Subject: Driverless pallet stacker for small warehouses

We sell handling equipment through dealers to small warehouses and workshops. Many have one person putting pallets away all day. We want a driverless pallet stacker for them, about 150 a year, at a build cost near €20,000.

It must lift 1400 kg, centred 600 mm from the fork face, to 2930 mm in no more than 30 seconds. It handles EUR pallets to EN 13698-1, entered from the 800 mm end: 600 mm between the outer blocks and 100 mm under the top boards. With forks down it must stay within 2300 mm long, 950 mm wide and 2400 mm high, and turn with a 1200 mm pallet in a 2.8 m aisle. Upper floors limit the empty truck to 1200 kg.

It should travel at 1.6 m/s on the level and climb a 5% ramp laden. Plan for an eight-hour shift with ten full lifts and about 1 km of travel each hour. It must charge without anyone plugging it in. Floors are dry indoor concrete, at 5 to 40 °C.

Customers won't lay wires or tape in the floor. ISO 3691-4 applies. People must be able to stop the truck from either side and see from the front that it is live. They also want a place on top for pens and labels.

We cut, bend, weld, machine and paint metal in our own shop. Outside suppliers offer castings, forgings, extrusions, moulded and formed plastics, gears, hydraulics, electronics and the usual catalogue parts.

## Design

## What the pallet and the size limits allow

The load moment decides the layout. A counterbalanced truck has 1150 mm left for its body behind 1150 mm forks. With its front axle 150 mm behind the fork face, the load hangs 750 mm ahead of that axle. Even with the truck's centre of mass 800 mm behind the axle, balance alone takes 1400 × 750/800 = 1310 kg, over the 1200 kg limit.

Support legs outside the pallet also lose. An 800 mm pallet, two 100 mm legs and 20 mm of play a side make 1040 mm, against 950 mm allowed.

So the legs run under the forks, into the pallet. The load centre then lies 142 mm inside the load wheels' pivot. The price is a narrow track: the legs stand only 380 mm apart between centres, which limits sideways stability.

## Forks that straddle the legs

The forks measure 560 mm over both, leaving 20 mm a side between the outer blocks. Their top is at 90 mm, 10 mm under the boards. A solid forged fork has no room for a leg inside it, so each fork is an inverted channel of S355: an 8 mm blade on two 15 mm flanks. Each flank is cut in one piece with its shank, and a 20 mm knee doubles it round the heel. The blade begins 72 mm ahead of the fork face, so its weld stays clear of the heel radius.

Half the load, 6.87 kN, acts 634 mm from the shank's middle. On the 70 × 68 mm section, less its 14 mm cable hole, that gives about 90 MPa. At three times the load this section stays below 345 MPa, the yield of S355 at 20 mm. The sum leaves out the peak at the heel's 25 mm inside radius, which has to be worked out for that load and for fatigue.

The legs are solid 100 × 60 mm bars. The load wheels carry 1400 × 1283/1425 = 1260 kg of payload and roughly 300 kg of truck. Each leg sees 7.65 kN at 840 mm beyond the base plate: 107 MPa and about 4 mm of bend. A tube with 6 mm walls would bend nearly twice as far. The lowered blade clears the leg by only 2 mm, so laden travel is always with the forks raised.

Four 76 mm rollers on two rockers share the load, about 390 kg each against a rating of 600 kg.

## Reaching 2930 mm from a height under 2.4 m

A single mast would have to stand about 3.4 m high, so there are two stages. The inner mast rises 1390 mm in the outer one and the carriage 1450 mm in the inner one. Added to the 90 mm fork height, they reach 2930 mm. A third stage would add rails and play without being needed.

The uprights are rolled 120 mm channels with crowned rollers inside. Payload and carriage put about 12.2 kN m on the mast. Over two sides and a roller spacing of 444 mm that is 13.7 kN a roller, against 60 kN static.

## One pump, and no hose up the mast

Electric screws would need long guarded spindles and their own drives. One bought hydraulic unit serves all three cylinders and suits the cost aim better.

The centre cylinder has a 55 mm bore and lifts the carriage through a 2:1 leaf chain. With a carriage of about 155 kg it needs 2 × 1555 × 9.81 N over 2376 mm², or 128 bar. The two 28 mm side plungers also lift the inner mast, about 195 kg, and need 139 bar. The centre one should therefore move first, without a sequence valve. The margin is only 11 bar, and the centre cylinder's oil must also pass the hollow rod and its pipe. That loss has to be worked out for oil at 5 °C, and the order under friction is to be tested. At 8.3 l/min the full lift takes 25 s.

At full height, the side rod's 1543 mm from tube guide to top plate buckles at about 26 kN as a pinned column. It carries 8.6 kN.

The right rod is hollow and feeds the centre cylinder through a steel pipe on the inner mast, so no hose follows the lift. Burst valves guard the cylinder ports and the pipe's start.

## Driving and turning

Two fixed wheels steered by speed difference would turn the truck about their own axle and drag the load rollers sideways. Castors for nearly 800 kg a side do not fit, with their swivels, inside a 90 mm fork. One driven wheel, steered 90° each way, turns the truck about a point between the load wheels. The nose then sweeps 1685 mm and the pallet's far corner 608 mm. With 200 mm of clearance the aisle is 2.5 m.

Truck and load weigh 2300 kg. A 5% slope and 2% rolling resistance ask 1580 N, or 182 N m at the 230 mm wheel. The 1.8 kW motor gives 11 N m; through a 21.5:1 spur and bevel train with losses that is 225 N m, up to 0.86 m/s. A motor of 9.3 N m would give 190 N m, just short of the 191 N m that a 1020 kg truck asks. Level running asks about 52 N m, and 121 N m remain at 1.6 m/s.

Steering on the spot asks about 0.7 × 5300 N × 75 mm/4 = 70 N m. The servo gives 190 N m through its 18:132 gears, and a crossed roller ring carries the wheel's load and tilt. Sprung castors steady the drive end at about 1 kN each. That leaves an estimated 5.3 kN on the drive wheel when laden, so the ramp needs friction of at least 0.3.

## Finding the way and stopping

A navigation lidar stands on the outer mast, its window beginning 56 mm above the lowered top plate. It needs nothing in the floor. Two safety scanners sweep 185 mm above the floor from the front corners. Each flank has a stop button, and lit rings on the nose show that the truck is live. Stopping drops the contactor, the torque-off inputs of the drives and the brake's supply; the spring-applied brake then closes.

## What 150 a year pays for

Saw, laser, plasma and press brake make the frame and covers without dedicated tools. The hood is vacuum-formed ABS. An injection mould of that size, at perhaps €150,000, would add €1000 to each of the first year's hoods. The bumper and gear housings are sand-cast iron, and the lidar bracket is sand-cast aluminium; their drafted shapes need only patterns and core boxes. The drive deck is milled loose and screwed in, so no weld distorts the bearing seat. Motors, bearings, bevel gears, pump, castors and most electronics are bought.

## Cables, assembly and service

The carriage cable passes over a pulley under the top plate to a spring reel, then over a second pulley on the ram. The motor leads have loops for the steering's turn.

Chassis, masts and carriage are welded and painted first. The steering ring and gearbox go in from below and the traction motor from above. The side cylinders and mast covers follow, then the inner mast with its carriage from above. The doors and the deck cover come last. The 60 kg battery slides out sideways behind a door. As the drive tyre wears, one 2 mm shim comes out over each castor for every 2 mm lost in radius.

The deck cover has a 430 × 95 mm tray, 15 mm deep, for pens and labels.

## Check against the brief

- **Load and lift:** met by calculation for time, 1400 kg to 2930 mm in 25 s. Oil pressure is 139 bar before losses, against a relief valve set to 160. Strength isn't fully shown: the peak at the forks' heels and the fatigue of the welds in forks, legs and mast have to be worked out before release. Use at full height waits for the side rollers and the tilt test below.
- **Pallet:** met, with 20 mm of play a side and 10 mm above.
- **Size:** met. Length 2061 mm, width 850 mm over the stop buttons, height 2158 mm over the lidar.
- **Aisle:** met, 2.5 m.
- **Mass:** met on both estimates, 900 kg for the whole truck and about 1020 kg from adding up its assemblies; to be weighed.
- **Speed:** met by calculation, 1.6 m/s on the level.
- **Ramp:** not met yet, and to be tested. It asks 182 N m with a 900 kg truck, 191 N m with one of 1020 kg and 205 N m even with one of 1200 kg, against 225 N m rated, but grip is unproved. Over a sharp 5% crest the legs' 20 mm of ground clearance shrinks by 1425 × 0.05/4 = 18 mm, and their bend under load takes up the rest, so the legs must be made shallower from below; their new depth has to be worked out with the added bend, which also lets a raised load lean further sideways.
- **Shift:** to be tested. Lifts take 2.3 kWh, travel about 1.4 and electronics about 0.8, from a 5.4 kWh battery.
- **Charging:** contacts under the base plate need no plug; docking is to be tested.
- **Floor and climate:** polyurethane tyres suit dry concrete; the temperature range is to be tested.
- **Navigation, stop buttons, lights, tray:** provided.
- **ISO 3691-4:** not met yet, and to be tested. Sideways stability is the weak point. At full height and load a wheel may lift on a cross slope of about 3.7%, or 1.1% with the load 100 mm off centre. These are estimates, and a tilt-table test must come before release. Each flank needs a roller beside the mast that is lowered and locked just clear of the floor before the forks rise high, to catch a lean yet leave the drive wheel its weight for driving and braking. Its reach, its gap, its load and that height have to be worked out, within 950 mm of width and the 180 kg left. Forks first, only two photocells with 300 mm range look ahead, so that travel must stay at a creep until the protection is proved. Safety scanners must cover that way too, across the pallet's full width; where they can see past a load has to be worked out.
- **Cost:** not costed; bought parts, castings and shop hours have to be priced and added up against the €20,000. The single pump, tool-free sheet work, formed hood and bought units serve it.

The model that follows has no shallower legs, side rollers or forks-first scanners yet. Release waits until all of them are fitted and proved.

design.py (build123d, millimetres) builds the pieces and their assembly, and ends with product, the parts list, where each made piece names the folder of its shop programs. Its other words: bodies: what moves as one, the first standing still; joins: how the copies of a body hold; joints: a tree, each at 0 in the pose drawn; stops: copies that meet at the end of a range; couples: gears, screws, belts and cables; rolls: how it runs on the floor; springs: their two ends; cables: drawn only; order: each copy with the way it comes from, and how far; show: about six seconds of the product at work; along: threaded on before the wire is fixed; carries: the load of its use; yearly: how many are made in a year; spec: the ratings, loads, sizes and flows of such a product; drives: what moves each axis; tools: tool points with their payload; unit: two parts of one bought reducer or screw. Part 1 of 5:

FILE: design.py
"""Driverless pallet stacker, 1400 kg to 2930 mm. x runs across (left is +x), the forks point to +y, y = 0 is the front of the mast covers."""

import functools
import math

from build123d import *


X, Y, Z = Vector(1, 0, 0), Vector(0, 1, 0), Vector(0, 0, 1)
SIDES = (1, -1)
SHEET, SHEET_R = 2, 2  # covers and their bend radius
SHEET_BREAK, PLATE_BREAK = 0.3, 0.4  # chamfers on the cut edges that a hand meets
CAST_DRAFT = 1.3
DRAFT = math.tan(math.radians(CAST_DRAFT))

# Housing
HALF, TOP, EDGE, GROUND_GAP = 380, 800, 58, 36
BAY, DOOR_TOP, GAP = -253, 674, 2
NOSE_Y, NOSE_R, RAKE = -378, 180, 7.5
HOOD_T, HOOD_BLEND, HOOD_LIE = 3, 14, 56  # the hood is drawn lying as it is formed
CHEEK = ((-383, 70), (-460, 55))  # corners of the line between hood and side plate: y, radius
POD_TOP, POD_KNEE, POD_R, POD_TIP, POD_HALF, POD_NOSE = 813, -497, 55, (-542, 755), 140, 104
PANEL_HALF, PANEL_TIP = 132, 92
BUTTON_X, BUTTON_Y, KEY_Y, BUTTON_HOLE = 63, -323, -408, 22.3  # 22 mm control units to IEC 60947-5-1
LIGHT_Z, LIGHT_L, LIGHT_H, LIGHT_OUT, LENS_T = 535, 584, 104, 21, 6
RINGS, RING_W, RING_FOOT, GUIDE_T = ((205, 35), (127, 28)), 6, -33, 3  # light rings: x, outer radius
BAR_LINE = RING_FOOT + RING_W / 2 - 1
LIGHT_SLOT, LIGHT_BRIDGE, BAR_SLOTS, RING_SLOTS = 4.5, 5, 3, ((-35, 115), (100, 115))  # a ring's slots: first angle, sweep
LED_BOARD, LED_X, LED_HOLES, LED_PLUG, STANDOFF, BOARD_T = (200, 60), 170, 90, 70, 10, 1.6
BAR_BOARD, BAR_BOARD_AT, BAR_HOLES = (134, 44), -14, (50, 12)
STOP_Y, STOP_Z, STOP_COLLAR = -112, 707, (55, 1)
WELL, WELL_Y = (430, 95, 15), -103  # the well in the deck cover
LATCH_Y, LATCH_Z, LATCH, LATCH_CUT, BOLT_X = -117, 603, (102, 58), (86, 42), 366
VENTS, VENT_W, VENT_H, VENT_R, SCOOP = ((-346, 548), (-362, 496), (-378, 444)), 20, 26, 5.5, 4
ARCH_Y, ARCH_Z, ARCH_R, ARCH_BEVEL = -30, -80, 322, 7
SEAM, SKIRT_T, SKIRT_FRONT, SKIRT_TOP, KNEE, CORNER_X = -410, 8, -605, 270, (-623, 100), 322
RECESS, SKIRT_LUG_Z, SKIRT_SCREW_X, SKIRT_SCREW_Z, SKIRT_GRIP = (145, 229), (140, 262), 354, (188, 213), 15
SCANNER, SCANNER_Z, SCANNER_HOLES, SCANNER_LEAD = (322, -530), 153, 18, (290, -498)
SCANNER_WINDOW = (24, 40)  # the beam sweeps 185 above the floor; the lying test piece of ISO 3691-4 is 200 across
LEVEL_T, JACKS, HOLD_DOWNS, JACK_L = 4, ((32, 18), (-32, 18), (0, -31)), ((32, 2), (-32, 2)), 8
HOOD_HOLD_X, HOOD_SCREW_Z, HOOD_PIN = 230, 768, (215, -540)

# Chassis
SIDE_T, LINER_T, WALL_T, BULKHEAD_T, RIB_T = 10, 15, 8, 10, 15
INSIDE = HALF - SIDE_T
BULKHEAD = BAY - BULKHEAD_T
BASE, FLOOR, DECK = (80, 95), (308, 316), (329, 349)
DECK_LUG, DECK_LUG_SCREWS, DECK_LUG_X, DECK_SHIM_T = (80, 35, 20), (20, 18), 120, 1  # the screws: from the lug's middle, and from the wall
LEG_W, LEG_Z, LEG_Y, CHEEK_T, CHEEK_TOP, MAST_FOOT = 100, (20, BASE[0]), (-130, 930), 15, 70, (80, 40)
RAIL, RAIL_HOLES = (30, 10), (-50, -203)
RAILS = ((255, 665), (300, TOP - SHEET - RAIL[1]))  # x and z of the rails under the tray and under the deck cover
TRAY_T = 8
TRAY_TOP = RAILS[0][1] + RAIL[1] + TRAY_T
SILL, DOOR_FOOT = FLOOR[1] - 3, 15
DOOR_TAB_X, DOOR_TAB_Y, DOOR_TAB, DOOR_SLOT = 360, (-75, -178), (30, 7), (6, 31)
BATTERY, BATTERY_Y, BATTERY_SCREWS = (580, 225, 330), -127, (315, 85)
BATTERY_PLUG, BATTERY_GRIP = (-312, -190, 456), (50, 120, 540)  # the handles stand out so far, are so wide and so high
RUNNER, RUNNER_SCREWS, RUNNER_SLEEVE = (690, 30, 5), (-250, 0, 250), 14
BATTERY_Z = FLOOR[1] + RUNNER[2]
PUMP_X, PUMP_Y, PUMP_Z, PUMP_SCREWS, PUMP_PORT = 250, -340, (560, 610), (205, 285), (183, -300)
TANK, TANK_AT, TANK_CAP = (160, 210), (280, -377), (337, -457)
BLOCK, BLOCK_Y, BLOCK_SCREWS, PORT_Z = (80, 45, 50), 40, (28, 15), BASE[1] + 26
CHARGER_Y, CHARGER_SCREWS = -60, 70
WIRE_X, WIRE_Y, WIRE_BOX = -100, 202, (90, 70, 90)
SIGNAL_WINDOW, SIGNAL_Z, PLUG_WINDOW = (306, 50, 18), 757, (66, 32, 15)  # cable ways in the bulkhead
LEAD_HOLE, HOSE_HOLE, RIB_HOLE, RIB_HOLE_Z, CHARGE_HOLE, CHARGE_LEAD_X = 20, 32, 40, 200, 28, -338

# Load wheels and castors
LOAD_Y, LOAD_D, LOAD_W, TANDEM, PIVOT_Z, ROCKER_T, ROCKER_IN = 1030, 76, 74, 50, 46, 10, 39
BALL = (20, 47, 14)  # 6204
CASTOR_X, CASTOR_Y, CASTOR_D, CASTOR_TRAIL, CASTOR_SCREWS = 270, -410, 125, 30, 28
CASTOR_RISE = 10  # to the hard stop: 1 of the drive tyre's squash, 2 of its wear and a dip of 5 leave 2 in hand
CASTOR_SPRING, CASTOR_FLANGE = (7, 49, 90), (76, 12)  # the spring's wire, outside and fitted length
CASTOR_SHIMS, CASTOR_SHIM_T = 5, 2  # one shim comes out for each 2 worn off the drive tyre's radius; the wheel is renewed at 210 across

# Drive unit
STEER_Y, STEER_RANGE, WHEEL_D, WHEEL_W = -395, 90, 230, 75
AXLE_Z = WHEEL_D / 2
MODULE, MOTOR_TEETH, SPUR_TEETH, BEVEL_TEETH, BEVEL_MODULE = 2, 17, 64, (7, 40), 3
LAY_X = MODULE * (MOTOR_TEETH + SPUR_TEETH) / 2
STEER_MODULE, STEER_TEETH, PINION_TEETH, BACKLASH = 2.5, 132, 18, 0.12
PINION_X = -STEER_MODULE * (STEER_TEETH + PINION_TEETH) / 2
CASE_X, CASE_R, CASE_BOSS, CHAMBER, COVER_SEAT, COVER_PCD = (42, 112), 84, 8, 126, 132, 150
COVER_LEAD_IN, COVER_GROOVE = (2.5, 20), (3, 5.65)  # the bore's lead-in for the O-ring: length and angle; the ring's groove, from the joint face
POT, POT_BOTTOM, POT_FLOOR, POT_RIM, POT_ROOM = (236, 286), 238, 247, 18, (54, 70)
POT_SCREWS = [(x, s * y) for x, y in ((136, 57), (22, 68), (-32, 54)) for s in SIDES]
PLUG_D, DRAIN_R, FILL_Z = 10, 55, 268  # plugs M10 x 1; the oil stands to the filler, and the spur wheel dips in it
POT_DOWELS = [(LAY_X, s * (POT_ROOM[1] + POT_RIM / 2)) for s in SIDES]
CASE_SCREWS = [(LAY_X + dx, s * 42) for dx in (-24, 18) for s in SIDES]
SPUR_Z, GEAR_TOP = 258, 302
RING, RING_Z, RING_PCD = (115, 240, 28), 304, (139, 217)
RING_TOP = RING_Z + RING[2]
# Taper roller bearings: bore, outside, width, cone, cup; both ends of the cup's race, and of the cone's ribs
TAPER, CUP_X, CONE_X = (35, 72, 18.25, 17, 15, 58.6, 66, 46, 52), 18, 104  # 30207
LAY_TAPER, LAY_CUPS = (20, 47, 15.25, 14, 12, 36.4, 42, 27, 31), (188, 240)  # 30204
SHIM = 1  # chosen at assembly: the shims set the bevel pair's backlash and the bearings' preload
LAY_SHOULDERS = [z + s * (LAY_TAPER[2] - LAY_TAPER[3] - SHIM) for z, s in zip(LAY_CUPS, SIDES)]
WEB_X, WHEEL_PCD, HUB_END = (-22, -10), 80, 72
MOTOR_TOP, BRAKE_H, BRAKE_PCD = 560, 48, 112
STEER_STOP_R, STEER_STOP_ANGLE, STOP_PIN, STEER_PIN_L, SERVO_SCREWS = 130, 100, 16, 35, 35  # the pins meet at 93 degrees

# Mast
MAST_BACK, MAST_TOP, CHANNEL, CHANNEL_T = 190, 2025, 120, 15
OUTER_X, OUTER_Y = (253, 323), 70
INNER_X, INNER_Y, INNER_Z = (170, 245), 95, (BASE[1] + 3, 2027)
MAST_LIFT, FREE_LIFT = 1390, 1450
MAST_ROLLER_Z, CARRIAGE_ROLLER_Z, ROLLER, STUB_NECK, STUB_L, PAD_OUT = (146, 590), (165, 515), (35, 89.4, 28), 17, 52, 62.8
STUB_PILOT = (12, 8)  # places each stub for welding
PAD_SHIM = 2  # chosen at assembly, to leave 0.2 between pad and web
STAY_X, COVER_IN, COVER_SEAM = (300, 310), 316, 90
FIX_X, COVER_SCREW_Z, TAB_Z, CLIP_Z, CLIP_SCREWS = 301, (200, 700, 1300, 1900), (825, 1945), 1503, 48
CONDUIT_X, CONDUIT, CONDUIT_Z = 255, (25, 20), (1170, 1790)
SWITCH_X, SWITCH_Z, SWITCH_SCREWS, FLAG_T = 298, 1735, 18, 6
BAND_X, BAND_Y, BAND_Z, BAND_T, BAND_R, BAND_ROOT = 312, -65, (1812, 1912), 20, 32, 1775
BAND_HOLES, BAND_HOLE_Z = (110, 160), 1826
DUCT_Y, DUCT_Z, DUCT_IN = 16, 1862, (334, 735)  # cable way through the black covers
GROMMET, GROMMET_AT, GROMMET_TOP, DUCT_HOLE = (20, 50, 9), (DUCT_IN[0] + 1, DUCT_IN[1] + 8), (DUCT_Y + 2, DUCT_Z - 14), 25
TIE_CLIP, CLIP_THREAD = (90, INNER_Y, 905), 5.5
CAP_T, CAP_HALF, CAP_Y, CAP_NOTCH = 30, 372, (14, 172), (-50, 110, 108)  # the notch: from x, to x, from y
TIE_HALF, TIE_T, TIE_Z, TOP_TIE_H, FOOT_TIE_Z, FOOT_TIE_T = 205, 15, (850, 917), 50, (225, 345), 20
TOP_TIE_Z = (INNER_Z[1] - TOP_TIE_H, INNER_Z[1])
TOP_SHEAVE, SHEAVE_D, SHEAVE_W, SHEAVE_GROOVES = (88, 22, 1976), 96, 59, 14  # the top plate, 3 over its rim, keeps the cable in
CABLE_X = TOP_SHEAVE[0] - SHEAVE_GROOVES
BAND_CLIPS = [(170, BAND_Y + BAND_T, DUCT_Z + 10), (CABLE_X + 10.5, BAND_Y + BAND_T, BAND_Z[1] - 16)]  # the second holds the cable upright in the plane of the sheave's groove
REEL, REEL_Z, REEL_SCREWS = (170, 50), 335, [(s * 97, 300) for s in SIDES]
PIPE_D, PIPE_CLIPS = 10, [(-172, INNER_Y - TIE_T, 885), (-172, INNER_Y - FOOT_TIE_T, 300)]
LIDAR_Y, LIDAR_TOP, LID_T, LIDAR_PCD = -157, 2110, 3, 74
# z, back, front, half width at the back, at the shoulder and in front, depth of the corner facet
BRACKET = [(1812, -65, -101, 92, 76, 30, 22), (1870, -63, -104, 88, 74, 32, 23), (1930, -62, -111, 80, 71, 38, 22), (1985, -65, -132, 72, 68, 48, 17),
           (2025, -73, -170, 68, 66, 57, 9), (2048, -81, -214, 67, 65, 62, 3)]
BRACKET_HEAD, BRACKET_WALL = (LIDAR_TOP, -106, -214, 67, 65, 62, 3), 5
# The room inside at each of these heights: the front wall, measured level so that it stays even under the overhang, and the corners' fill in front and at the back
BRACKET_ROOM, BRACKET_CHIN = dict(zip([*BRACKET, BRACKET_HEAD], [(6, 6, 6), (6, 6, 6), (7, 9, 6), (8, 15, 6), (12, 10, 6), (8, 6, 6), (10, 11, 10)])), 6
BRACKET_SCREWS, BRACKET_SEAT, BRACKET_SLEEVE, BRACKET_WAY = [(0, DUCT_Z + s * 22) for s in SIDES], 5, (8.4, 13, 30), 20
LAMP_X, LAMP_Y, LAMP_BARREL = 17, BRACKET_HEAD[2] + 2, 26
NECK_SCREW, NECK_SLOPE = (0, BRACKET[4][2], BRACKET[4][0]), 35  # the earthing screw in the neck's overhang
NECK_INWARD = Z.rotate(Axis.X, -NECK_SLOPE)
LID_SCREWS = [(s * x, y) for x, y in ((56, -202), (59, -114)) for s in SIDES]
LAMP_Z, ANTENNA_X, ANTENNA_Y, ANTENNA_Z, ANTENNA_SCREWS, ANTENNA_LEAD = 2082, 250, -88, 1868, (6, 1834), (216, 1836)

# Cylinders
SIDE_CYL, SIDE_TUBE, SIDE_ROD, SIDE_TUBE_TOP, SIDE_GUIDE_Z = (348, 42), (45, 5), 28, 1900, 1874
SIDE_HEAD, SIDE_THREAD, SIDE_PISTON, SIDE_BASE = (1885, 1938), 40, 40, (20, 8)
FLOAT, FLOAT_BACK = 2, 8  # the tubes' room in their guides: all round, and toward the forks
LEAD_IN = (1.8, 15)  # length and angle of the ground chamfers that the seals slide over
FEED_BORE, FEED_INLET, ROD_HEAD, ROD_HEAD_PORT = 8, 32, (50, 52), (22, 14)  # the head's port: its face from the axis, and its height
SIDE_GLAND_IN, GLAND_H, SIDE_HEAD_D, RAM_HEAD_D = 24, 26, 50, 75
SIDE_GLAND_FLATS, RAM_GLAND_FLATS, PISTON_FLATS, AIR_PORT, BLEED_FACE = 46, 65, 32, 4, 24.4
SIDE_PISTON_Z = SIDE_HEAD[1] - SIDE_GLAND_IN - MAST_LIFT - SIDE_PISTON
SIDE_SEAT = SIDE_PISTON_Z - sum(SIDE_BASE)
RAM_Y, RAM_TUBE, RAM_ROD, RAM_TUBE_TOP = 171, (65, 5), 40, 1118
RAM_HEAD, RAM_THREAD, RAM_PISTON, RAM_BASE, RAM_GLAND_IN = (1101, 1161), 60, 45, (25, 10), 28
RAM_STROKE, RAM_BORE = FREE_LIFT / 2, RAM_TUBE[0] - 2 * RAM_TUBE[1]
RAM_PISTON_Z = RAM_HEAD[1] - RAM_GLAND_IN - RAM_STROKE - RAM_PISTON
RAM_SEAT = RAM_PISTON_Z - sum(RAM_BASE)
PISTON_SLOT = (10, 4)  # across each piston's underside: the oil way stays open when it stands on its base
SEAT_T, SPIGOT, GUSSET_X, PISTON_PLAY, ROD_THREAD = 15, 25, 50, 0.4, 28
YOKE, YOKE_T, YOKE_Z, PULLEY_Z, PULLEY_R, PULLEY_W, PIN_D = (70, 70, 140), 8, 1205, 1273, 47, 52, 25
SADDLE, CHAIN_H = (60, 50, 10), 15
CHAIN_R = PULLEY_R + CHAIN_H / 2
RAM_SHEAVE_X = YOKE[0] / 2 + 0.3
KEEPERS = [(s * 24, PULLEY_Z + 50) for s in SIDES]  # pins that keep the cable on the ram's sheave
ANCHOR_T, ANCHOR_Z = 20, (880, 400)  # undersides of the chain lugs on the tie and on the carriage

# Carriage and forks
FORK_X, FORK_W = 190, 180  # 560 over both, for the EUR pallet of EN 13698-1: 600 between its outer blocks, 100 under its boards
FORK_Z, FORK_T, FORK_SIDE, FORK_L, FORK_DUCT = (24, 90), 8, 15, 1150, (10, 1.5)
FORK_FACE, BACK_Y, BACK_TOP, HEEL_T, HEEL_FACE_Z = 288, (240, 252), 550, 15, 200
SHANK_BACK, SHANK_TOP, HEEL_R, BLADE_SHOULDER = 220, 330, 25, 360  # the blade begins at the shoulder, clear of the heel's radius
KNEE_T, KNEE_END, KNEE_TAPER, KNEE_TOE, KNEE_RELIEF = 20, 600, 170, 20, (10, 2, 1.5)
KNEE_HOLE, KNEE_HOLE_AT, KNEE_GROOVE, KNEE_GROOVE_Z = 14, (260, 108), 6, 55  # the sensor leads' way, on the heel's neutral line
KNEE_FIXING = [(238, 45), (270, 310)]  # holes that hold a knee on the mill, where it carries least
BACK_ARCH, BACK_WINDOW = 122, (0, 235, 110, 170, 30)
FORK_END = FORK_FACE + FORK_L
TAPER_Y, TAPER_ANGLE, TAPER_START, DROOP, TIP_LOW, FORK_WINDOW = 1290, 20, 13, 4, 52, (76, 130)
CARRIAGE_X, CARRIAGE_Z = (147, 167), (110, 570)
GUARD_Z, GUARD_T, GUARD_R, GUARD_PLATE_Z, GUARD_RIB_Z, GUARD_RIB_X = (135, 765), 10, 40, 530, (591, 718), (35, 368)
GUARD_HOLE, GUARD_HOLES, GUARD_HOLE_Y = 7, (266, 294, 308), 270
PLUNGER_W, PLUNGER_Z, PLUNGER_OUT, PLUNGER_TRAVEL = 16, (72, 128), 32, 34  # the pallet meets the fork's face before the plunger's travel ends
HEEL_SENSOR_W, HEEL_SENSOR_Y, HEEL_SENSOR_SCREWS = 28, (206, FORK_FACE - 2), [(y, 54) for y in (252, 276)]
JUNCTION, CARRIAGE_CLIPS = (88, 430), [(s * 82, BACK_Y[0], 220) for s in SIDES]

# Bought electrics: length, width, height, fins, wall or tray, place, rows of sockets
UNITS = {
    "Traction drive": (170, 100, 50, 0, "wall", (-245, 700), ["minus, plus, u, v, w", "can, torque off, encoder"]),
    "Main contactor": (160, 55, 50, 0, "wall", (-280, 612), ["battery minus, steering, battery plus, pump minus, pump plus", "converter, traction minus, traction plus, coil"]),
    "Main fuse": (110, 36, 36, 0, "wall", (-290, 528), ["in, out"]),
    "Steering drive": (130, 70, 35, 0, "wall", (-290, 395), ["supply, servo, can, torque off"]),
    "Pump drive": (130, 70, 45, 0, "wall", (90, 685), ["minus, plus, motor minus, motor plus", "can, torque off, valve"]),
    "Horn": (80, 50, 30, 0, "wall", (115, 450), ["supply"]),
    "Computer": (250, 130, 42, 8, "tray", (-110, -175), ["traction, steering, pump, safety, network, supply, valve board, battery, gauge"]),
    "Safety controller": (260, 82, 42, 0, "tray", (-113, -57), [
        "right scanner, traction, steering, coil, steering encoder, brake, traction encoder, right steering switch, left steering switch",
        "right stop, computer, panel 1, panel 2, panel 3, service, pump, left scanner, supply",
        "right mast switch, height, carriage, pressure, left mast switch, left stop, valve board"]),
    "Network switch": (130, 70, 35, 0, "tray", (165, -200), ["computer, lidar, antenna, supply"]),
    "Converter": (110, 60, 35, 0, "tray", (180, -110), ["in, computer, network", "safety, lidar"]),
    "Key relay": (100, 40, 30, 0, "wall", (-125, 400), ["in, out, key"]),
}
POWER_CLIPS = [(x, BULKHEAD, z) for z in (630, 590) for x in (-70, 35)]  # hold the pump's supply on the bulkhead, behind all that turns with the steering
SOCKET_PITCH = 25  # leaves a finger's room between M12 plugs
IO_BOARD, IO_AT, IO_HOLES = (100, 70), (68, -75), (45, 30)
IO_TERMINALS = {"supply": (28, 27), "orders": (-15, 27), "holding valve": (-30, -27), "horn": (-10, -27), "lamp": (10, -27), "lights": (30, -27)}

# Metric screws: pitch, clearance hole, cap head diameter, key
METRIC = {3: (0.5, 3.4, 5.5, 2.5), 4: (0.7, 4.5, 7, 3), 5: (0.8, 5.5, 8.5, 4), 6: (1, 6.6, 10, 5), 8: (1.25, 9, 13, 6), 10: (1.5, 11, 16, 8), 12: (1.75, 13.5, 18, 10)}
# DIN 471 circlips: thickness, groove diameter, groove width
CIRCLIP = {14: (1, 13.4, 1.1), 20: (1.2, 19, 1.3), 25: (1.2, 23.9, 1.3), 35: (1.5, 33, 1.6)}
# DIN 6885 keyways: depth in the shaft and in the hub
KEYWAY = {5: (3, 2.3), 6: (3.5, 2.8), 10: (5, 3.3)}
PIN_PRESS, STOP_PRESS = 0.02, 0.03  # holes for pressed dowels are reamed this much under
PORT, PORT_THREAD, PORT_DEPTH, BONDED_T = 14, 12, 15, 1.5  # oil ports M14 x 1.5 to ISO 9974-1: a flat face for a bonded seal
CUT = Mode.SUBTRACT
LEAD_IN_STEP = 2 * LEAD_IN[0] * math.tan(math.radians(LEAD_IN[1]))


# ---------------------------------------------------------------- features

def at(point, way=Z):
    return Plane(point, z_dir=way).location


def circle_of(d, count, first=0):
    return [polar(d / 2, first + 360 * k / count) for k in range(count)]


def corners(dx, dy, x=0, y=0):
    return [(x + a * dx, y + b * dy) for a in SIDES for b in SIDES]


def both(half):
    """A symmetric outline from its +u half."""
    return [*half, *[(-u, *rest) for u, *rest in reversed(half)]]


def across(axis, level):
    """The sketch plane square to an axis: its u and v are y and z, x and z, or x and y."""
    return {"x": Plane.YZ.offset(level), "y": Plane.XZ.offset(-level), "z": Plane.XY.offset(level)}[axis]


def outline(points, plane=Plane.XY):
    """A polygon; a third number rounds that corner."""
    with BuildSketch(plane) as sketch:
        Polygon(*[p[:2] for p in points], align=None)
        for u, v, *radius in points:
            if radius and radius[0]:
                fillet(vertices().sort_by_distance((u, v, 0))[0], radius[0])
    return sketch.sketch


def slab(points, axis, low, high, mode=Mode.ADD):
    extrude(outline(points, across(axis, low)), high - low, dir={"x": X, "y": Y, "z": Z}[axis], mode=mode)


def window(u, v, width, height, radius):
    return [(u + a * width / 2, v + b * height / 2, radius) for a, b in ((1, 1), (-1, 1), (-1, -1), (1, -1))]


def folded(path, t, r):
    """The section of bent sheet: it lies to the left of the path, with inside radius r."""
    ways = [(Vector(*b) - Vector(*a)).normalized() for a, b in zip(path, path[1:])]
    near, far = [], []
    for k, point in enumerate(path):
        a, b = ways[max(k - 1, 0)], ways[min(k, len(ways) - 1)]
        inner, turn = Vector(*point) + Z.cross(a + b) * t / (1 + a.dot(b)), a.cross(b).Z
        radii = (0, 0) if abs(turn) < 1e-9 else (r + t, r) if turn > 0 else (r, r + t)
        near.append((*point, radii[0]))
        far.append((inner.X, inner.Y, radii[1]))
    return near + far[::-1]


def block(xs, ys, zs, mode=Mode.ADD):
    with Locations(tuple(sum(span) / 2 for span in (xs, ys, zs))):
        Box(*[abs(span[1] - span[0]) for span in (xs, ys, zs)], mode=mode)


def bosses(d, starts, way, length, mode=Mode.ADD):
    with Locations(*[at(p, way) for p in starts]):
        Cylinder(d / 2, length, align=(Align.CENTER, Align.CENTER, Align.MIN), mode=mode)


def holes(d, starts, way, depth):
    bosses(d, starts, way, depth, CUT)


def cones(d0, d1, starts, way, length):
    with Locations(*[at(p, way) for p in starts]):
        Cone(d0 / 2, d1 / 2, length, align=(Align.CENTER, Align.CENTER, Align.MIN), mode=CUT)


def broken_holes(d, starts, way, depth):
    """Open holes in reach of a hand: their mouths are countersunk."""
    holes(d, starts, way, depth)
    cones(d + 2 * PLATE_BREAK, d, starts, way, PLATE_BREAK)


def blind_thread(d, starts, way, depth):
    """A blind tapped hole, with the tap drill's run-out and point."""
    pitch = METRIC[d][0]
    core, drilled = round(d - pitch + 0.01, 1), depth + 3 * pitch
    holes(d, starts, way, depth)
    holes(core, starts, way, drilled)
    cones(core, 0, [Vector(p) + way * drilled for p in starts], way, 0.3 * core)


def drilling(d, start, way, depth):
    holes(d, [start], way, depth)
    cones(d, 0, [Vector(start) + way * depth], way, 0.3 * d)


def oil_port(start, way):
    holes(PORT, [start], way, PORT_THREAD)
    drilling(PORT - 1.5, start, way, PORT_DEPTH)


def turned(profile, mode=Mode.ADD):
    """A revolve about z; the profile's points are diameter, z and perhaps a corner radius."""
    revolve(outline([(d / 2, *rest) for d, *rest in profile], Plane.XZ), Axis.Z, mode=mode)


def sleeve(bore, outside, low, high, mode=Mode.ADD):
    turned([(bore, low), (outside, low), (outside, high), (bore, high)], mode)


def clip_groove(d, low):
    sleeve(CIRCLIP[d][1], d + 2, low, low + CIRCLIP[d][2], CUT)


def hexagon(flats, low, high, mode=Mode.ADD):
    slab(circle_of(flats / math.cos(math.pi / 6), 6), "z", low, high, mode)


def trim(point, inward, wall=0):
    split(bisect_by=Plane(point, z_dir=inward).offset(wall))


def cut_edges(blank, t, windows):
    """The square edges along the outline of a blank of that thickness, and perhaps round its windows, on both its faces."""
    faces = {}
    for face in blank.faces():
        for edge in (face if windows else face.outer_wire()).edges().filter_by(lambda edge: not edge.is_closed):
            faces.setdefault(edge, []).append(face.normal_at(edge @ 0.5))
    return [edge for edge, normals in faces.items() if abs(normals[0].dot(normals[-1])) < 0.1 and abs(edge.length - t) > 0.001]


def edge_break(t):
    return SHEET_BREAK if t <= SHEET else PLATE_BREAK


def broken(blank, t, windows=False):
    """The blank with its cut edges chamfered."""
    with BuildPart() as part:
        add(blank)
        chamfer(cut_edges(part.part, t, windows), edge_break(t))
    return part.part


def hand(side):
    """A piece is drawn for the left side; the right one is its mirror image."""
    if side < 0:
        mirror(about=Plane.YZ, mode=Mode.REPLACE)


def teeth(module, count, low, high):
    """Involute spur teeth, 20 degrees, one of them on +x."""
    pitch_r = module * count / 2
    base, tip, root = pitch_r * math.cos(math.radians(20)), pitch_r + module, pitch_r - 1.25 * module
    involute = lambda r: math.degrees(math.tan(a := math.acos(min(base / r, 1))) - a)
    half = lambda r: 90 / count - math.degrees(BACKLASH / 2 / pitch_r) + involute(pitch_r) - involute(r)
    foot, blend = max(base, root + 0.55 * module), math.degrees(0.4 * module / root)
    radii = [foot + (tip - foot) * f for f in (0, 0.15, 0.4, 0.7, 1)]
    edges = []
    for k in range(count):
        mid = 360 * k / count
        for s in SIDES:
            edges += [Edge.make_spline([Vector(*polar(r, mid + s * half(r))) for r in radii]),
                      Edge.make_three_point_arc(polar(foot, mid + s * half(foot)), polar(root + 0.19 * module, mid + s * (half(foot) + 0.33 * blend)), polar(root, mid + s * (half(foot) + blend)))]
        edges += [Edge.make_line(polar(tip, mid - half(tip)), polar(tip, mid + half(tip))),
                  Edge.make_line(polar(root, mid + half(foot) + blend), polar(root, mid + 360 / count - half(foot) - blend))]
    extrude(Pos(0, 0, low) * Face(Wire(edges)), high - low, dir=Z)


def hub_keyway(bore, key, low, high, side=1):
    """DIN 6885, on +x or -x."""
    block((0, side * (bore / 2 + KEYWAY[key][1])), (-key / 2, key / 2), (low, high), CUT)


def key_floor(d, key):
    return d / 2 - KEYWAY[key][0]


def shaft_keyway(d, key, z, length, side=1):
    """DIN 6885 form A, on +x or -x."""
    with BuildSketch(across("x", side * key_floor(d, key))) as slot, Locations((0, z)):
        SlotOverall(length, key, rotation=90)
    extrude(slot.sketch, key, dir=side * X, mode=CUT)


def unit_place(name):
    mount, (u, v) = UNITS[name][4:6]
    return Pos(u, v, TRAY_TOP) if mount == "tray" else Pos(u, BULKHEAD, v) * Rot(90, 0, 0)


def unit_feet(name):
    """Two screws hold a narrow unit, four a wide one."""
    length, width = UNITS[name][:2]
    return corners(length / 2 - 7, width / 2 - 10) if width > 80 else [(s * (length / 2 - 7), 0) for s in SIDES]


def unit_holes(mount):
    return [(unit_place(name) * Pos(*foot)).position for name in UNITS if UNITS[name][4] == mount for foot in unit_feet(name)]


def unit_sockets(name):
    rows = [row.split(", ") for row in UNITS[name][6]]
    place = lambda k, count: SOCKET_PITCH * (k - (count - 1) / 2)
    return {use: (place(i, len(row)), place(j, len(rows)), UNITS[name][2]) for j, row in enumerate(rows) for i, use in enumerate(row)}


# ---------------------------------------------------------------- hood, panel, lights, deck cover, doors, skirt

HOOD_FRAME = Pos(0, BAY, DOOR_TOP) * Rot(HOOD_LIE, 0, 0)
LAY = HOOD_FRAME.inverse()


def face_plane(z, out=0):
    """The hood's raked front at height z."""
    rake = math.radians(RAKE)
    y = NOSE_Y - NOSE_R / math.cos(rake) - (TOP - NOSE_R - z) * math.tan(rake)
    return Plane((0, y, z), X, (0, -math.cos(rake), math.sin(rake))).offset(out)


def skirt_top(y):
    return SKIRT_TOP + (y - SKIRT_FRONT) * DRAFT


def cheek_line(gap):
    """Where the side plate ends and, a gap further on, the hood's cheek begins."""
    (y0, r0), (y1, r1) = CHEEK
    return [(y0 - gap, DOOR_TOP + gap, r0 + gap), (y1 - gap, skirt_top(y1) + gap, r1 - gap), (-700, skirt_top(-700) + gap)]


@functools.cache
def hood_body(wall):
    """The hood as a solid: its outside, or with a wall the forming tool."""
    low, wide = TOP - NOSE_R + 4, HALF + 6
    section = outline(both([(wide, low), (wide, TOP - EDGE - 6 - 1.414 * wall), (HALF - EDGE - 0.414 * wall, TOP - wall, HOOD_BLEND - wall)]), across("y", NOSE_Y))
    nose = Axis((0, NOSE_Y, TOP - NOSE_R), X)
    crest = outline([(-100, 660), (-100, POD_TOP), (POD_KNEE, POD_TOP, POD_R), (*POD_TIP, 20), (POD_TIP[0] - 3, 660)], Plane.YZ)
    with BuildPart() as pod:
        extrude(offset(crest, -wall, kind=Kind.INTERSECTION, mode=Mode.PRIVATE) if wall else crest, 260, both=True)
        for s in SIDES:
            trim((s * POD_HALF, 0, POD_TOP), (-s, 0, -0.75), wall)
            trim((s * POD_NOSE, *POD_TIP), (-s, 1.1, -0.3), wall)
        fillet([e for e in pod.edges() if abs(e.center().X) > 60 and e.center().Z > 680 and e.center().Y < -120], 10 - wall)
    with BuildPart() as brow:
        for out in (-8, LIGHT_OUT - wall):
            grow = (LIGHT_OUT - out) * math.tan(math.radians(32)) - wall / math.cos(math.radians(32))
            with BuildSketch(face_plane(LIGHT_Z, out)):
                SlotOverall(LIGHT_L + 2 * grow, LIGHT_H + 2 * grow)
        loft(ruled=True)
        fillet(brow.faces().sort_by(Axis((0, 0, 0), face_plane(0).z_dir))[-1].edges(), 9 - wall)
    with BuildPart() as body:
        extrude(section, 300, dir=Y)
        revolve(section, nose, 90 - RAKE)
        extrude(section.rotate(nose, 90 - RAKE), 550, dir=-face_plane(0).y_dir)
        slab([(NOSE_Y + 300, low + 1), (NOSE_Y - 22, low + 1), (NOSE_Y - 82, 100), (NOSE_Y + 300, 100)], "x", -wide, wide)
        for s in SIDES:  # the cheeks lean in, to leave the tool
            cheek = Plane(HOOD_FRAME * Plane((s * HALF, 0, 0), z_dir=(-s, 0, -0.02)).location).offset(wall)
            split(bisect_by=cheek)
            rim = body.edges().filter_by(lambda e: all(abs(cheek.to_local_coords(e @ f).Z) < 0.01 for f in (0, 0.5, 1)))
            knee = rim.filter_by(GeomType.ELLIPSE)[0]
            fillet([e for e in rim if e.distance_to(knee) < 0.01], HOOD_BLEND - wall)
        add([pod.part, brow.part])
    return body.part


def hood_rim():
    """The trim line seen from the side, closed round the hood."""
    return LAY * outline([(BAY - GAP, 900), (BAY - GAP, DOOR_TOP + GAP), *cheek_line(GAP), (-700, 900)], Plane.YZ)


def behind_lens(x, y):
    return (LAY * face_plane(LIGHT_Z, LIGHT_OUT).location * Pos(x, y)).position


def hood_windows():
    """Middles of the two windows behind the rings."""
    return [behind_lens(s * LED_X, 1) for s in SIDES]


def hood_slit():
    """Middle of the slit behind the bar."""
    return behind_lens(0, BAR_LINE + 5)


HOOD_WINDOW, HOOD_SLIT = (150, 68, 12), (220, 16)
CONTROLS = [(s * BUTTON_X, y) for y in (BUTTON_Y, KEY_Y) for s in SIDES]


def make_hood():
    with BuildPart() as part:
        add(LAY * hood_body(0))
        add(LAY * hood_body(HOOD_T), mode=CUT)
        extrude(hood_rim(), HALF + 20, both=True, mode=Mode.INTERSECT)
        for p in hood_windows():
            slab(window(p.X, p.Y, *HOOD_WINDOW), "z", p.Z - 30, p.Z + 30, CUT)
        slit = hood_slit()
        slab(window(slit.X, slit.Y, *HOOD_SLIT, 0), "z", slit.Z - 15, slit.Z + 15, CUT)
        holes(24, [(LAY * Pos(x, y, POD_TOP + 1)).position for x, y in CONTROLS], -Plane(LAY).z_dir, 8)
    return part.part


def control_panel_blank():
    slope = (Vector(0, *POD_TIP) - Vector(0, POD_KNEE, POD_TOP)).normalized()
    tip = Vector(0, *POD_TIP) - slope * 9
    with BuildPart() as part:
        slab(folded([(tip.Y, tip.Z), (POD_KNEE, POD_TOP), (BAY - GAP, POD_TOP)], SHEET, POD_R), "x", -PANEL_HALF, PANEL_HALF)
        nose = outline([(PANEL_HALF + 5, 36), (PANEL_HALF, 36), (PANEL_TIP + 8, 0, 25), (40, 0), (40, -5), (PANEL_HALF + 5, -5)], Plane(tip, X, X.cross(-slope)))
        for corner in (nose, nose.mirror(Plane.YZ)):
            extrude(corner, 6, both=True, mode=CUT)
        holes(BUTTON_HOLE, [(x, y, POD_TOP) for x, y in CONTROLS], Z, SHEET)
    return part.part


def make_control_panel():
    return broken(control_panel_blank(), SHEET)


def light_rings(play):
    """Four rings on a bar."""
    with BuildSketch() as sketch:
        with Locations((0, BAR_LINE)):
            SlotCenterToCenter(2 * RINGS[0][0], RING_W + 2 * play)
        for x, r in RINGS:
            with Locations(*[(s * x, RING_FOOT + r) for s in SIDES]):
                Circle(r + play)
                Circle(r - RING_W - play, mode=CUT)
    return sketch.sketch


def light_slots():
    """They let the LEDs' light through the black lens; bridges hold the middles of the rings."""
    pitch = 2 * RINGS[0][0] / BAR_SLOTS
    with BuildSketch() as sketch:
        with Locations((0, BAR_LINE)), GridLocations(pitch, 0, BAR_SLOTS, 1):
            SlotOverall(pitch - LIGHT_BRIDGE, LIGHT_SLOT)
        for x, r in RINGS:
            for s in SIDES:
                for first, sweep in RING_SLOTS:
                    SlotArc(Edge.make_circle(r - RING_W / 2, Plane((s * x, RING_FOOT + r, 0)), first, first + sweep), LIGHT_SLOT)
    return sketch.sketch


def make_light_lens():
    with BuildPart() as part:
        with BuildSketch():
            SlotOverall(LIGHT_L - 12, LIGHT_H - 12)
        extrude(amount=LENS_T)
        extrude(Pos(0, 0, LENS_T) * light_rings(0.2), GUIDE_T, dir=-Z, mode=CUT)
        extrude(light_slots(), LENS_T, dir=Z, mode=CUT)
    return part.part


def make_light_guide():
    """Translucent: it lies over the slots in the lens, and glows when the boards behind them are lit."""
    with BuildPart() as part:
        extrude(light_rings(0), GUIDE_T, dir=Z)
    return part.part


def bare_board(size, places):
    with BuildPart() as part:
        block((-size[0] / 2, size[0] / 2), (-size[1] / 2, size[1] / 2), (0, BOARD_T))
        holes(3.2, places, Z, BOARD_T)
    return part.part


def make_led_board():
    return bare_board(LED_BOARD, [(s * LED_HOLES, 0) for s in SIDES])


def make_bar_board():
    return bare_board(BAR_BOARD, [(s * BAR_HOLES[0], BAR_HOLES[1]) for s in SIDES])


def make_valve_board():
    return bare_board(IO_BOARD, corners(*IO_HOLES))


def make_hood_bracket():
    roof = TOP - HOOD_T
    with BuildPart() as part:
        slab(folded([(BULKHEAD, HOOD_SCREW_Z - 12), (BULKHEAD, roof), (BULKHEAD - 55, roof)], 5, 5), "x", -25, 25)
        holes(5, [(0, BULKHEAD, HOOD_SCREW_Z)], -Y, 5)
    return part.part


def make_hood_foot():
    inner = face_plane(DECK[1], -HOOD_T)
    heel = inner.origin + inner.y_dir * (DECK[1] - inner.origin.Z) / inner.y_dir.Z
    top = heel + inner.y_dir * 50
    with BuildPart() as part:
        slab(folded([(top.Y, top.Z), (heel.Y, heel.Z), (HOOD_PIN[1] + 14, DECK[1])], 3, 3), "x", -25, 25)
        holes(8.5, [(0, HOOD_PIN[1], DECK[1])], Z, 3)
    return part.part


def deck_cover_blank():
    with BuildPart() as part:
        slab(folded(both([(HALF - 32, DOOR_TOP + GAP), (HALF, DOOR_TOP + GAP), (HALF, TOP - EDGE), (HALF - EDGE, TOP)]), SHEET, SHEET_R), "y", BAY + 1, -1)
        holes(5.5, [(s * RAILS[1][0], y, TOP) for s in SIDES for y in RAIL_HOLES], -Z, SHEET)
        slab(window(0, WELL_Y, *WELL[:2], 2), "z", TOP - SHEET, TOP, CUT)
        for s in SIDES:
            holes(BUTTON_HOLE, [(s * HALF, STOP_Y, STOP_Z)], -s * X, SHEET)
            slab(window(s * BOLT_X, LATCH_Y, 7, 24, 1), "z", DOOR_TOP, DOOR_TOP + 5, CUT)  # keeper of the door's bolt
    return part.part


def make_deck_cover():
    return broken(deck_cover_blank(), SHEET, windows=True)


def well_section():
    half = WELL[1] / 2 + SHEET
    return both([(-half, TOP - SHEET), (-half, TOP - WELL[2] - SHEET)])


def make_deck_well():
    with BuildPart() as part:
        slab(folded(well_section(), SHEET, SHEET_R), "x", -WELL[0] / 2, WELL[0] / 2)
    return part.part


def make_well_end():
    with BuildPart() as part:
        slab(well_section(), "x", -SHEET / 2, SHEET / 2)
    return part.part


def door_blank(side):
    """Two feet stand on the side plate, and two tabs in slots of the floor; the latch bolts it to the deck cover. Unlatched, it stays standing, and is tilted out and lifted off."""
    ends, flange = (BAY + 3, -3), FLOOR[1] + SHEET_R
    with BuildPart() as part:
        slab(folded([(DOOR_TAB_X, FLOOR[1] - DOOR_TAB[1]), (DOOR_TAB_X, flange), (HALF, flange), (HALF, DOOR_TOP)], SHEET, SHEET_R), "y", *ends)
        edges = sorted([*ends, *[y + s * DOOR_TAB[0] / 2 for y in DOOR_TAB_Y for s in SIDES]])
        for span in zip(edges[::2], edges[1::2]):  # two tabs stay
            block((0, DOOR_TAB_X + 2 * SHEET_R), span, (FLOOR[0], flange + SHEET), CUT)
        for end, s in zip(ends, SIDES):
            block((0, HALF), (end, end + s * (DOOR_FOOT + SHEET)), (FLOOR[0], flange + 3 * SHEET), CUT)
            block((HALF - SHEET, HALF), (end, end + s * DOOR_FOOT), (SILL, flange + 3 * SHEET))
        slab(window(LATCH_Y, LATCH_Z, *LATCH_CUT, 4), "x", HALF - SHEET, HALF, CUT)
        hand(side)
    return part.part


def make_left_door():
    return broken(door_blank(1), SHEET)


def make_right_door():
    return broken(door_blank(-1), SHEET)


@functools.cache
def skirt_body(wall):
    """The faceted bumper as a solid; with a wall, the room inside it."""
    with BuildPart() as body:
        block((-400, 400), (-700, SEAM + 20 * bool(wall)), (0, 320))
        trim((0, SKIRT_FRONT, SKIRT_TOP), (0, SKIRT_TOP - KNEE[1], KNEE[0] - SKIRT_FRONT), wall)
        trim((0, *KNEE), (0, 1, 1), wall)
        for s in SIDES:
            trim((s * HALF, SEAM, 0), (-s, DRAFT, 0), wall)
            trim((s * CORNER_X, SKIRT_FRONT, SKIRT_TOP), (-s, 1, -0.13), wall)
            trim((s * (CORNER_X + 4), *KNEE), (-s, 0.85, 0.65), wall)
        if not wall:
            trim((0, SKIRT_FRONT, SKIRT_TOP), (0, DRAFT, -1))
            trim((0, SEAM, GROUND_GAP), (0, DRAFT, 1))
    return body.part


@functools.cache
def scanner_recesses(wall):
    back = outline([(420, -412), (378, -420, 30), (340, -466, 50), (205, -522, 70), (162, -598, 45), (70, -640), (70, -680), (420, -680)])
    with BuildPart() as pocket:
        extrude(offset(back, wall, mode=Mode.PRIVATE) if wall else back, 300, dir=Z)
        trim((0, SKIRT_FRONT, RECESS[0]), (0, -DRAFT, 1), -wall)
        trim((0, SKIRT_FRONT, RECESS[1]), (0, -DRAFT, -1), -wall)
        mirror(about=Plane.YZ)
    return pocket.part


@functools.cache
def skirt_room():
    with BuildPart() as room:
        add(skirt_body(SKIRT_T))
        add(scanner_recesses(SKIRT_T), mode=CUT)
        for s in SIDES:  # pads for the screws
            block((s * (SKIRT_SCREW_X - 13), s * 400), (SEAM - 45, SEAM), (RECESS[0] - 16, SKIRT_LUG_Z[1] - 2), CUT)
    return room.part


SCANNERS = [Pos(s * SCANNER[0], SCANNER[1], SCANNER_Z) * Rot(0, 0, s * 45) for s in SIDES]


def on_recess_floor(spots):
    """Places of a levelling plate, on the sloping floor of both recesses."""
    points = [(place * Pos(*spot)).position for place in SCANNERS for spot in spots]
    return [Vector(p.X, p.Y, RECESS[0] + (p.Y - SKIRT_FRONT) * DRAFT) for p in points]


def skirt_screws():
    return [(s * SKIRT_SCREW_X, SEAM - SKIRT_GRIP, z) for s in SIDES for z in SKIRT_SCREW_Z]


def make_skirt():
    """Cast apart from the side plates, with a seam behind the recesses, and its screws sunk in their back walls"""
    with BuildPart() as part:
        add(skirt_body(0))
        add([skirt_room(), scanner_recesses(0)], mode=CUT)
        holes(11, skirt_screws(), Y, SKIRT_GRIP)
        holes(18, skirt_screws(), -Y, 45)
        holes(4, [p + Z for p in on_recess_floor(HOLD_DOWNS)], -Z, SKIRT_T + 2)
        holes(9, [(p.X, p.Y, RECESS[1] + 12) for p in on_recess_floor(HOLD_DOWNS)], -Z, 20)  # for the driver
        holes(12, [(s * SCANNER_LEAD[0], SCANNER_LEAD[1], RECESS[1] + 12) for s in SIDES], -Z, 20)
    return part.part


def make_levelling_plate():
    """Three set screws level the scanner in pitch and roll, and two screws lock the plate down on them"""
    with BuildPart() as part:
        slab(both([(39, 25, 4), (39, -6, 4), (25, -25, 4), (6, -38, 4)]), "z", -LEVEL_T, 0)
        holes(4, JACKS, -Z, LEVEL_T)
        holes(5, HOLD_DOWNS, -Z, LEVEL_T)
        heads = [(s * SCANNER_HOLES, 0, -LEVEL_T) for s in SIDES]
        holes(4.5, heads, Z, LEVEL_T)
        cones(9, 4.5, heads, Z, 2.25)
    return part.part


# ---------------------------------------------------------------- chassis

def vent(y, z, longer=0):
    return window(y - (VENT_W + longer) / 2, z, VENT_W + longer, VENT_H, VENT_R)


def side_plate_blank(side):
    with BuildPart() as part:
        slab([(0, SILL), (BAY, SILL), (BAY, DOOR_TOP), *cheek_line(0), (-700, GROUND_GAP), (0, GROUND_GAP)], "x", INSIDE, HALF)
        slab([(SEAM + 1, 0), (SEAM + 1, skirt_top(SEAM) + 1), (-482, skirt_top(-482) + 1), (-482, 400), (-800, 400), (-800, 0)], "x", INSIDE, HALF, CUT)
        holes(2 * ARCH_R, [(INSIDE, ARCH_Y, ARCH_Z)], X, SIDE_T)
        for y, z in VENTS:
            slab(vent(y, z), "x", INSIDE, HALF, CUT)
        hand(side)
    return part.part


def scoop(y, z, wider=0):
    """The recess that leads the air to a vent."""
    return window(y - 50, z, 100 + 2 * wider, VENT_H + 2 * wider, VENT_R + wider)


def make_side_plate(side):
    with BuildPart() as part:
        add(broken(side_plate_blank(1), SIDE_T))
        cones(2 * (ARCH_R + ARCH_BEVEL), 2 * ARCH_R, [(HALF, ARCH_Y, ARCH_Z)], -X, ARCH_BEVEL)
        for y, z in VENTS:
            slab(scoop(y, z), "x", HALF - SCOOP, HALF, CUT)
            for rim, x in ((scoop, HALF), (vent, HALF - SCOOP)):
                loft([outline(rim(y, z, PLATE_BREAK - depth), across("x", x - depth)) for depth in (0, PLATE_BREAK)], mode=CUT)
        floors = faces().filter_by(Plane.YZ).group_by(Axis.X)[1]
        chamfer([floor.edges().sort_by(Axis.Y)[0] for floor in floors], PLATE_BREAK)
        hand(side)
    return part.part


def make_left_side_plate():
    return make_side_plate(1)


def make_right_side_plate():
    return make_side_plate(-1)


def liner_blank():
    """Shows through the side plate's arch, and ties it to the base plate."""
    with BuildPart() as part:
        slab([(0, GROUND_GAP), (0, FLOOR[0]), (-150, FLOOR[0]), (-295, 180), (-350, 80), (-350, GROUND_GAP)], "x", -LINER_T / 2, LINER_T / 2)
    return part.part


def make_liner():
    return broken(liner_blank(), LINER_T)


def wire_screws():
    return [(WIRE_X + s * (WIRE_BOX[0] / 2 + 8), WIRE_Y - 50) for s in SIDES]


def block_screws():
    return [(s * BLOCK_SCREWS[0], BLOCK_Y + BLOCK_SCREWS[1]) for s in SIDES]


def base_plate_blank():
    with BuildPart() as part:
        block((LINER_T - INSIDE, INSIDE - LINER_T), (LEG_Y[0], MAST_BACK), BASE)
        holes(6, [(x, y, BASE[0]) for x, y in wire_screws() + block_screws() + [(s * CHARGER_SCREWS, CHARGER_Y) for s in SIDES]], Z, BASE[1] - BASE[0])
        holes(30, [(-40, CHARGER_Y, BASE[0])], Z, BASE[1] - BASE[0])
    return part.part


def make_base_plate():
    return broken(base_plate_blank(), BASE[1] - BASE[0])


def make_leg():
    with BuildPart() as part:
        block((-LEG_W / 2, LEG_W / 2), LEG_Y, LEG_Z)
        chamfer(edges().filter_by(Axis.X), PLATE_BREAK)
    return part.part


def make_mast_foot():
    """Under the base plate, it leads the upright's moment into the leg"""
    with BuildPart() as part:
        block((-MAST_FOOT[0] / 2, MAST_FOOT[0] / 2), (OUTER_Y, MAST_BACK), (BASE[0] - MAST_FOOT[1], BASE[0]))
    return part.part


def make_wheel_cheek():
    with BuildPart() as part:
        slab([(LEG_Y[1] - 130, LEG_Z[0]), (LOAD_Y + 45, LEG_Z[0], 18), (LOAD_Y + 45, CHEEK_TOP, 18), (LEG_Y[1] - 130, CHEEK_TOP)], "x", -CHEEK_T / 2, CHEEK_T / 2)
        holes(20, [(-CHEEK_T / 2, LOAD_Y, PIVOT_Z)], X, CHEEK_T)
    return part.part


def make_leg_rib():
    with BuildPart() as part:
        slab([(0, BASE[1]), (0, FLOOR[0]), (-220, FLOOR[0]), (-220, FLOOR[0] - 30), (LEG_Y[0] + 10, BASE[1])], "x", -RIB_T / 2, RIB_T / 2)
        holes(RIB_HOLE, [(-RIB_T / 2, CHARGER_Y, RIB_HOLE_Z)], X, RIB_T)
    return part.part


CONDUIT_MID = (CONDUIT_X + CONDUIT[0] / 2, OUTER_Y - CONDUIT[1] / 2)
WALL_LEAD_Z = 745


def rear_wall_blank():
    with BuildPart() as part:
        slab(both([(HALF - 16, BASE[1]), (HALF - 16, DOOR_TOP), (COVER_IN - 3, DOOR_TOP), (COVER_IN - 3, TOP)]), "y", 0, WALL_T)
        holes(34, [(0, 0, PORT_Z)], Y, WALL_T)  # ways for the hose and the cables
        holes(LEAD_HOLE, [(s * CONDUIT_MID[0], 0, WALL_LEAD_Z) for s in SIDES], Y, WALL_T)
    return part.part


def make_rear_wall():
    return broken(rear_wall_blank(), WALL_T)


def runner_screws():
    return [(x, BATTERY_Y + s * BATTERY_SCREWS[1]) for s in SIDES for x in RUNNER_SCREWS]

def make_battery_floor():
    with BuildPart() as part:
        block((-INSIDE, INSIDE), (BAY, 0), FLOOR)
        holes(8, [(x, y, FLOOR[0]) for x, y in corners(*BATTERY_SCREWS, 0, BATTERY_Y)], Z, WALL_T)
        holes(4, [(x, y, FLOOR[0]) for x, y in runner_screws()], Z, WALL_T)
        for s in SIDES:  # the slots leave the doors' tabs room to swing inward
            for y in DOOR_TAB_Y:
                slab(window(s * (DOOR_TAB_X + 0.3 - DOOR_SLOT[0] / 2), y, *DOOR_SLOT, 0.5), "z", *FLOOR, CUT)
        holes(CHARGE_HOLE, [(CHARGE_LEAD_X, BATTERY_Y, FLOOR[0])], Z, WALL_T)
    return part.part


def make_battery_runner():
    """The battery slides out on two of these"""
    length, width, t = RUNNER
    with BuildPart() as part:
        slab(window(0, 0, length, width, 5), "z", 0, t)
        holes(RUNNER_SLEEVE + 0.5, [(s * BATTERY_SCREWS[0], 0) for s in SIDES], Z, t)
        heads = [(x, 0, t) for x in RUNNER_SCREWS]
        holes(4.5, heads, -Z, t)
        cones(10, 4.5, heads, -Z, 2.75)
    return part.part


def make_bulkhead():
    with BuildPart() as part:
        slab(both([(INSIDE, FLOOR[0]), (INSIDE, TOP - EDGE - 2), (HALF - EDGE - 4, TOP - 8)]), "y", BULKHEAD, BAY)
        slab(window(0, SIGNAL_Z, *SIGNAL_WINDOW), "y", BULKHEAD, BAY, CUT)
        slab(window(BATTERY_PLUG[0], BATTERY_PLUG[2], *PLUG_WINDOW), "y", BULKHEAD, BAY, CUT)
        holes(5, unit_holes("wall"), Y, BULKHEAD_T)
        holes(4, POWER_CLIPS, Y, BULKHEAD_T)
        holes(5.5, [(s * HOOD_HOLD_X, BULKHEAD, HOOD_SCREW_Z) for s in SIDES], Y, BULKHEAD_T)
        holes(11, [(x, BULKHEAD, sum(PUMP_Z) / 2) for x in PUMP_SCREWS], Y, BULKHEAD_T)
    return part.part


def steer_marks(angle):
    """Two places on the stop circle, either side of straight ahead."""
    return [(x, STEER_Y + y) for x, y in (polar(STEER_STOP_R, -90 + s * angle) for s in SIDES)]


def castor_screws():
    return [p for s in SIDES for p in corners(CASTOR_SCREWS, CASTOR_SCREWS, s * CASTOR_X, CASTOR_Y)]


DECK_OPENING, RING_PILOT, SERVO_PILOT = 190, RING[1] + 0.15, 60
DECK_LUGS = [*[Pos(s * DECK_LUG_X, BULKHEAD, DECK[0] - DECK_SHIM_T) for s in SIDES], *[Pos(s * INSIDE, STEER_Y, DECK[0] - DECK_SHIM_T) * Rot(0, 0, -s * 90) for s in SIDES]]
LUG_HOLES = [(s * DECK_LUG_SCREWS[0], -DECK_LUG_SCREWS[1]) for s in SIDES]


def deck_screws():
    return [tuple((place * Pos(*spot)).position)[:2] for place in DECK_LUGS for spot in LUG_HOLES]


def make_deck_lug():
    """Four are welded to the bulkhead and the side plates from one jig plate, and their top welds dressed flush"""
    length, depth, t = DECK_LUG
    with BuildPart() as part:
        slab(both([(length / 2, 0), (length / 2, -depth, 10)]), "z", -t, 0)
        holes(10, LUG_HOLES, -Z, t)
    return part.part


def make_deck_shim():
    """Its thickness is chosen at assembly, so that the deck lies on all four lugs before it is screwed down"""
    length, depth, _ = DECK_LUG
    with BuildPart() as part:
        slab(both([(length / 2, -2 * GAP, 2), (length / 2, -depth, 10)]), "z", 0, DECK_SHIM_T)
        holes(12, LUG_HOLES, Z, DECK_SHIM_T)
    return part.part


def make_castor_shim():
    with BuildPart() as part:
        slab(window(0, 0, CASTOR_FLANGE[0], CASTOR_FLANGE[0], 8), "z", 0, CASTOR_SHIM_T)
        holes(9, corners(CASTOR_SCREWS, CASTOR_SCREWS), Z, CASTOR_SHIM_T)
    return part.part


def make_drive_deck():
    """Screwed to the chassis, so that no weld distorts the ring's seat"""
    low, t = DECK[0], DECK[1] - DECK[0]
    with BuildPart() as part:
        slab(both([(INSIDE - GAP, BULKHEAD - GAP), (INSIDE - GAP, -440), (335, -465), (262, -465, 12), (245, HOOD_PIN[1] - 18, 12)]), "z", *DECK)
        holes(12, [(x, y, low) for x, y in deck_screws()], Z, t)
        holes(DECK_OPENING, [(0, STEER_Y, low)], Z, t)
        holes(RING_PILOT, [(0, STEER_Y, low)], Z, RING_TOP - low)
        holes(SERVO_PILOT, [(PINION_X, STEER_Y, low)], Z, t)
        holes(9, [(x, STEER_Y + y, low) for x, y in circle_of(RING_PCD[1], 12, 15)], Z, t)
        holes(8, [(x, y, low) for x, y in castor_screws()], Z, t)
        holes(6, [(x, y, low) for x, y in corners(SERVO_SCREWS, SERVO_SCREWS, PINION_X, STEER_Y)], Z, t)
        holes(12, [(x, y, low) for x, y in steer_marks(STEER_RANGE)], Z, t)
        holes(STOP_PIN - STOP_PRESS, [(x, y, low) for x, y in steer_marks(STEER_STOP_ANGLE)], Z, t)
        holes(8 - PIN_PRESS, [(s * HOOD_PIN[0], HOOD_PIN[1], low) for s in SIDES], Z, t)
        holes(HOSE_HOLE, [(*PUMP_PORT, low)], Z, t)
    return part.part


def make_skirt_lug():
    with BuildPart() as part:
        block((SKIRT_SCREW_X - INSIDE, INSIDE - SKIRT_SCREW_X), (SEAM, SEAM + SIDE_T), SKIRT_LUG_Z)
        holes(10, [(0, SEAM, z) for z in SKIRT_SCREW_Z], Y, SIDE_T)
    return part.part


def make_bay_strut():
    with BuildPart() as part:
        block((-RAIL[0] / 2, RAIL[0] / 2), (BAY, 0), (0, RAIL[1]))
        holes(5, [(0, y, 0) for y in RAIL_HOLES], Z, RAIL[1])
    return part.part


def make_electronics_tray():
    with BuildPart() as part:
        slab(window(0, BAY / 2, 2 * RAILS[0][0] + RAIL[0], -BAY - 20, 6), "z", TRAY_TOP - TRAY_T, TRAY_TOP)
        holes(5.5, [(s * RAILS[0][0], y, TRAY_TOP) for s in SIDES for y in RAIL_HOLES], -Z, TRAY_T)
        holes(5, unit_holes("tray"), -Z, TRAY_T)
        holes(3, [(x, y, TRAY_TOP) for x, y in corners(*IO_HOLES, *IO_AT)], -Z, TRAY_T)
    return part.part


def make_oil_block():
    """One inlet, a port for each side cylinder, and one for the pressure sensor"""
    length, width, height = BLOCK
    mid = PORT_Z - BASE[1]
    with BuildPart() as part:
        block((-length / 2, length / 2), (-width / 2, width / 2), (0, height))
        for start, way, depth in (((length / 2, 0, mid), -X, length / 2), ((-length / 2, 0, mid), X, length / 2), ((0, -width / 2, mid), Y, width / 2), ((0, 0, height), -Z, height - mid)):
            oil_port(start, way)
            drilling(8 if way.X else 6, start, way, depth)
        holes(6.6, [(s * BLOCK_SCREWS[0], BLOCK_SCREWS[1], 0) for s in SIDES], Z, height)
    return part.part


# ---------------------------------------------------------------- load wheels

def make_rocker_plate():
    with BuildPart() as part:
        slab([(TANDEM + 20, -26, 15), (TANDEM + 20, 16, 20), (-TANDEM - 20, 16, 20), (-TANDEM - 20, -26, 15)], "x", -ROCKER_T / 2, ROCKER_T / 2)
        holes(20, [(-ROCKER_T / 2, 0, 0)], X, ROCKER_T)
        holes(16, [(-ROCKER_T / 2, s * TANDEM, LOAD_D / 2 - PIVOT_Z) for s in SIDES], X, ROCKER_T)
    return part.part


def make_load_axle():
    end = ROCKER_IN + ROCKER_T - 0.5
    half = [(0, end), (15, end), (16.04, end - 1), (16.04, ROCKER_IN), (19, ROCKER_IN), (BALL[0], ROCKER_IN - 0.5)]
    with BuildPart() as part:
        turned(half + [(d, -z) for d, z in reversed(half)])
    return part.part


def headed_pin(d, seat, grip):
    """Pressed in for the length of its seat, a running fit from there to the circlip."""
    with BuildPart() as part:
        turned([(0, -PIN_HEAD), (d + 6, -PIN_HEAD), (d + 8, 1 - PIN_HEAD), (d + 8, 0), (d + 0.05, 0), (d + 0.05, seat - 1), (d - 0.06, seat - 0.5), (d - 0.06, grip + 3.8), (d - 1.5, grip + 4.5), (0, grip + 4.5)])
        clip_groove(d, grip)
    return part.part


PIN_HEAD, PIVOT_GRIP = 4, LEG_W + 2 * CHEEK_T + 0.3


def make_rocker_pin():
    return headed_pin(20, CHEEK_T, PIVOT_GRIP)


# ---------------------------------------------------------------- outer mast

def channel(xs, front, zs):
    """Mast profile, open toward the middle. It is sold with its track sized to +-0.5, and the rollers are graded to suit."""
    block(xs, (front, front + CHANNEL), zs)
    block((xs[0], xs[1] - CHANNEL_T), (front + CHANNEL_T, front + CHANNEL - CHANNEL_T), zs, CUT)
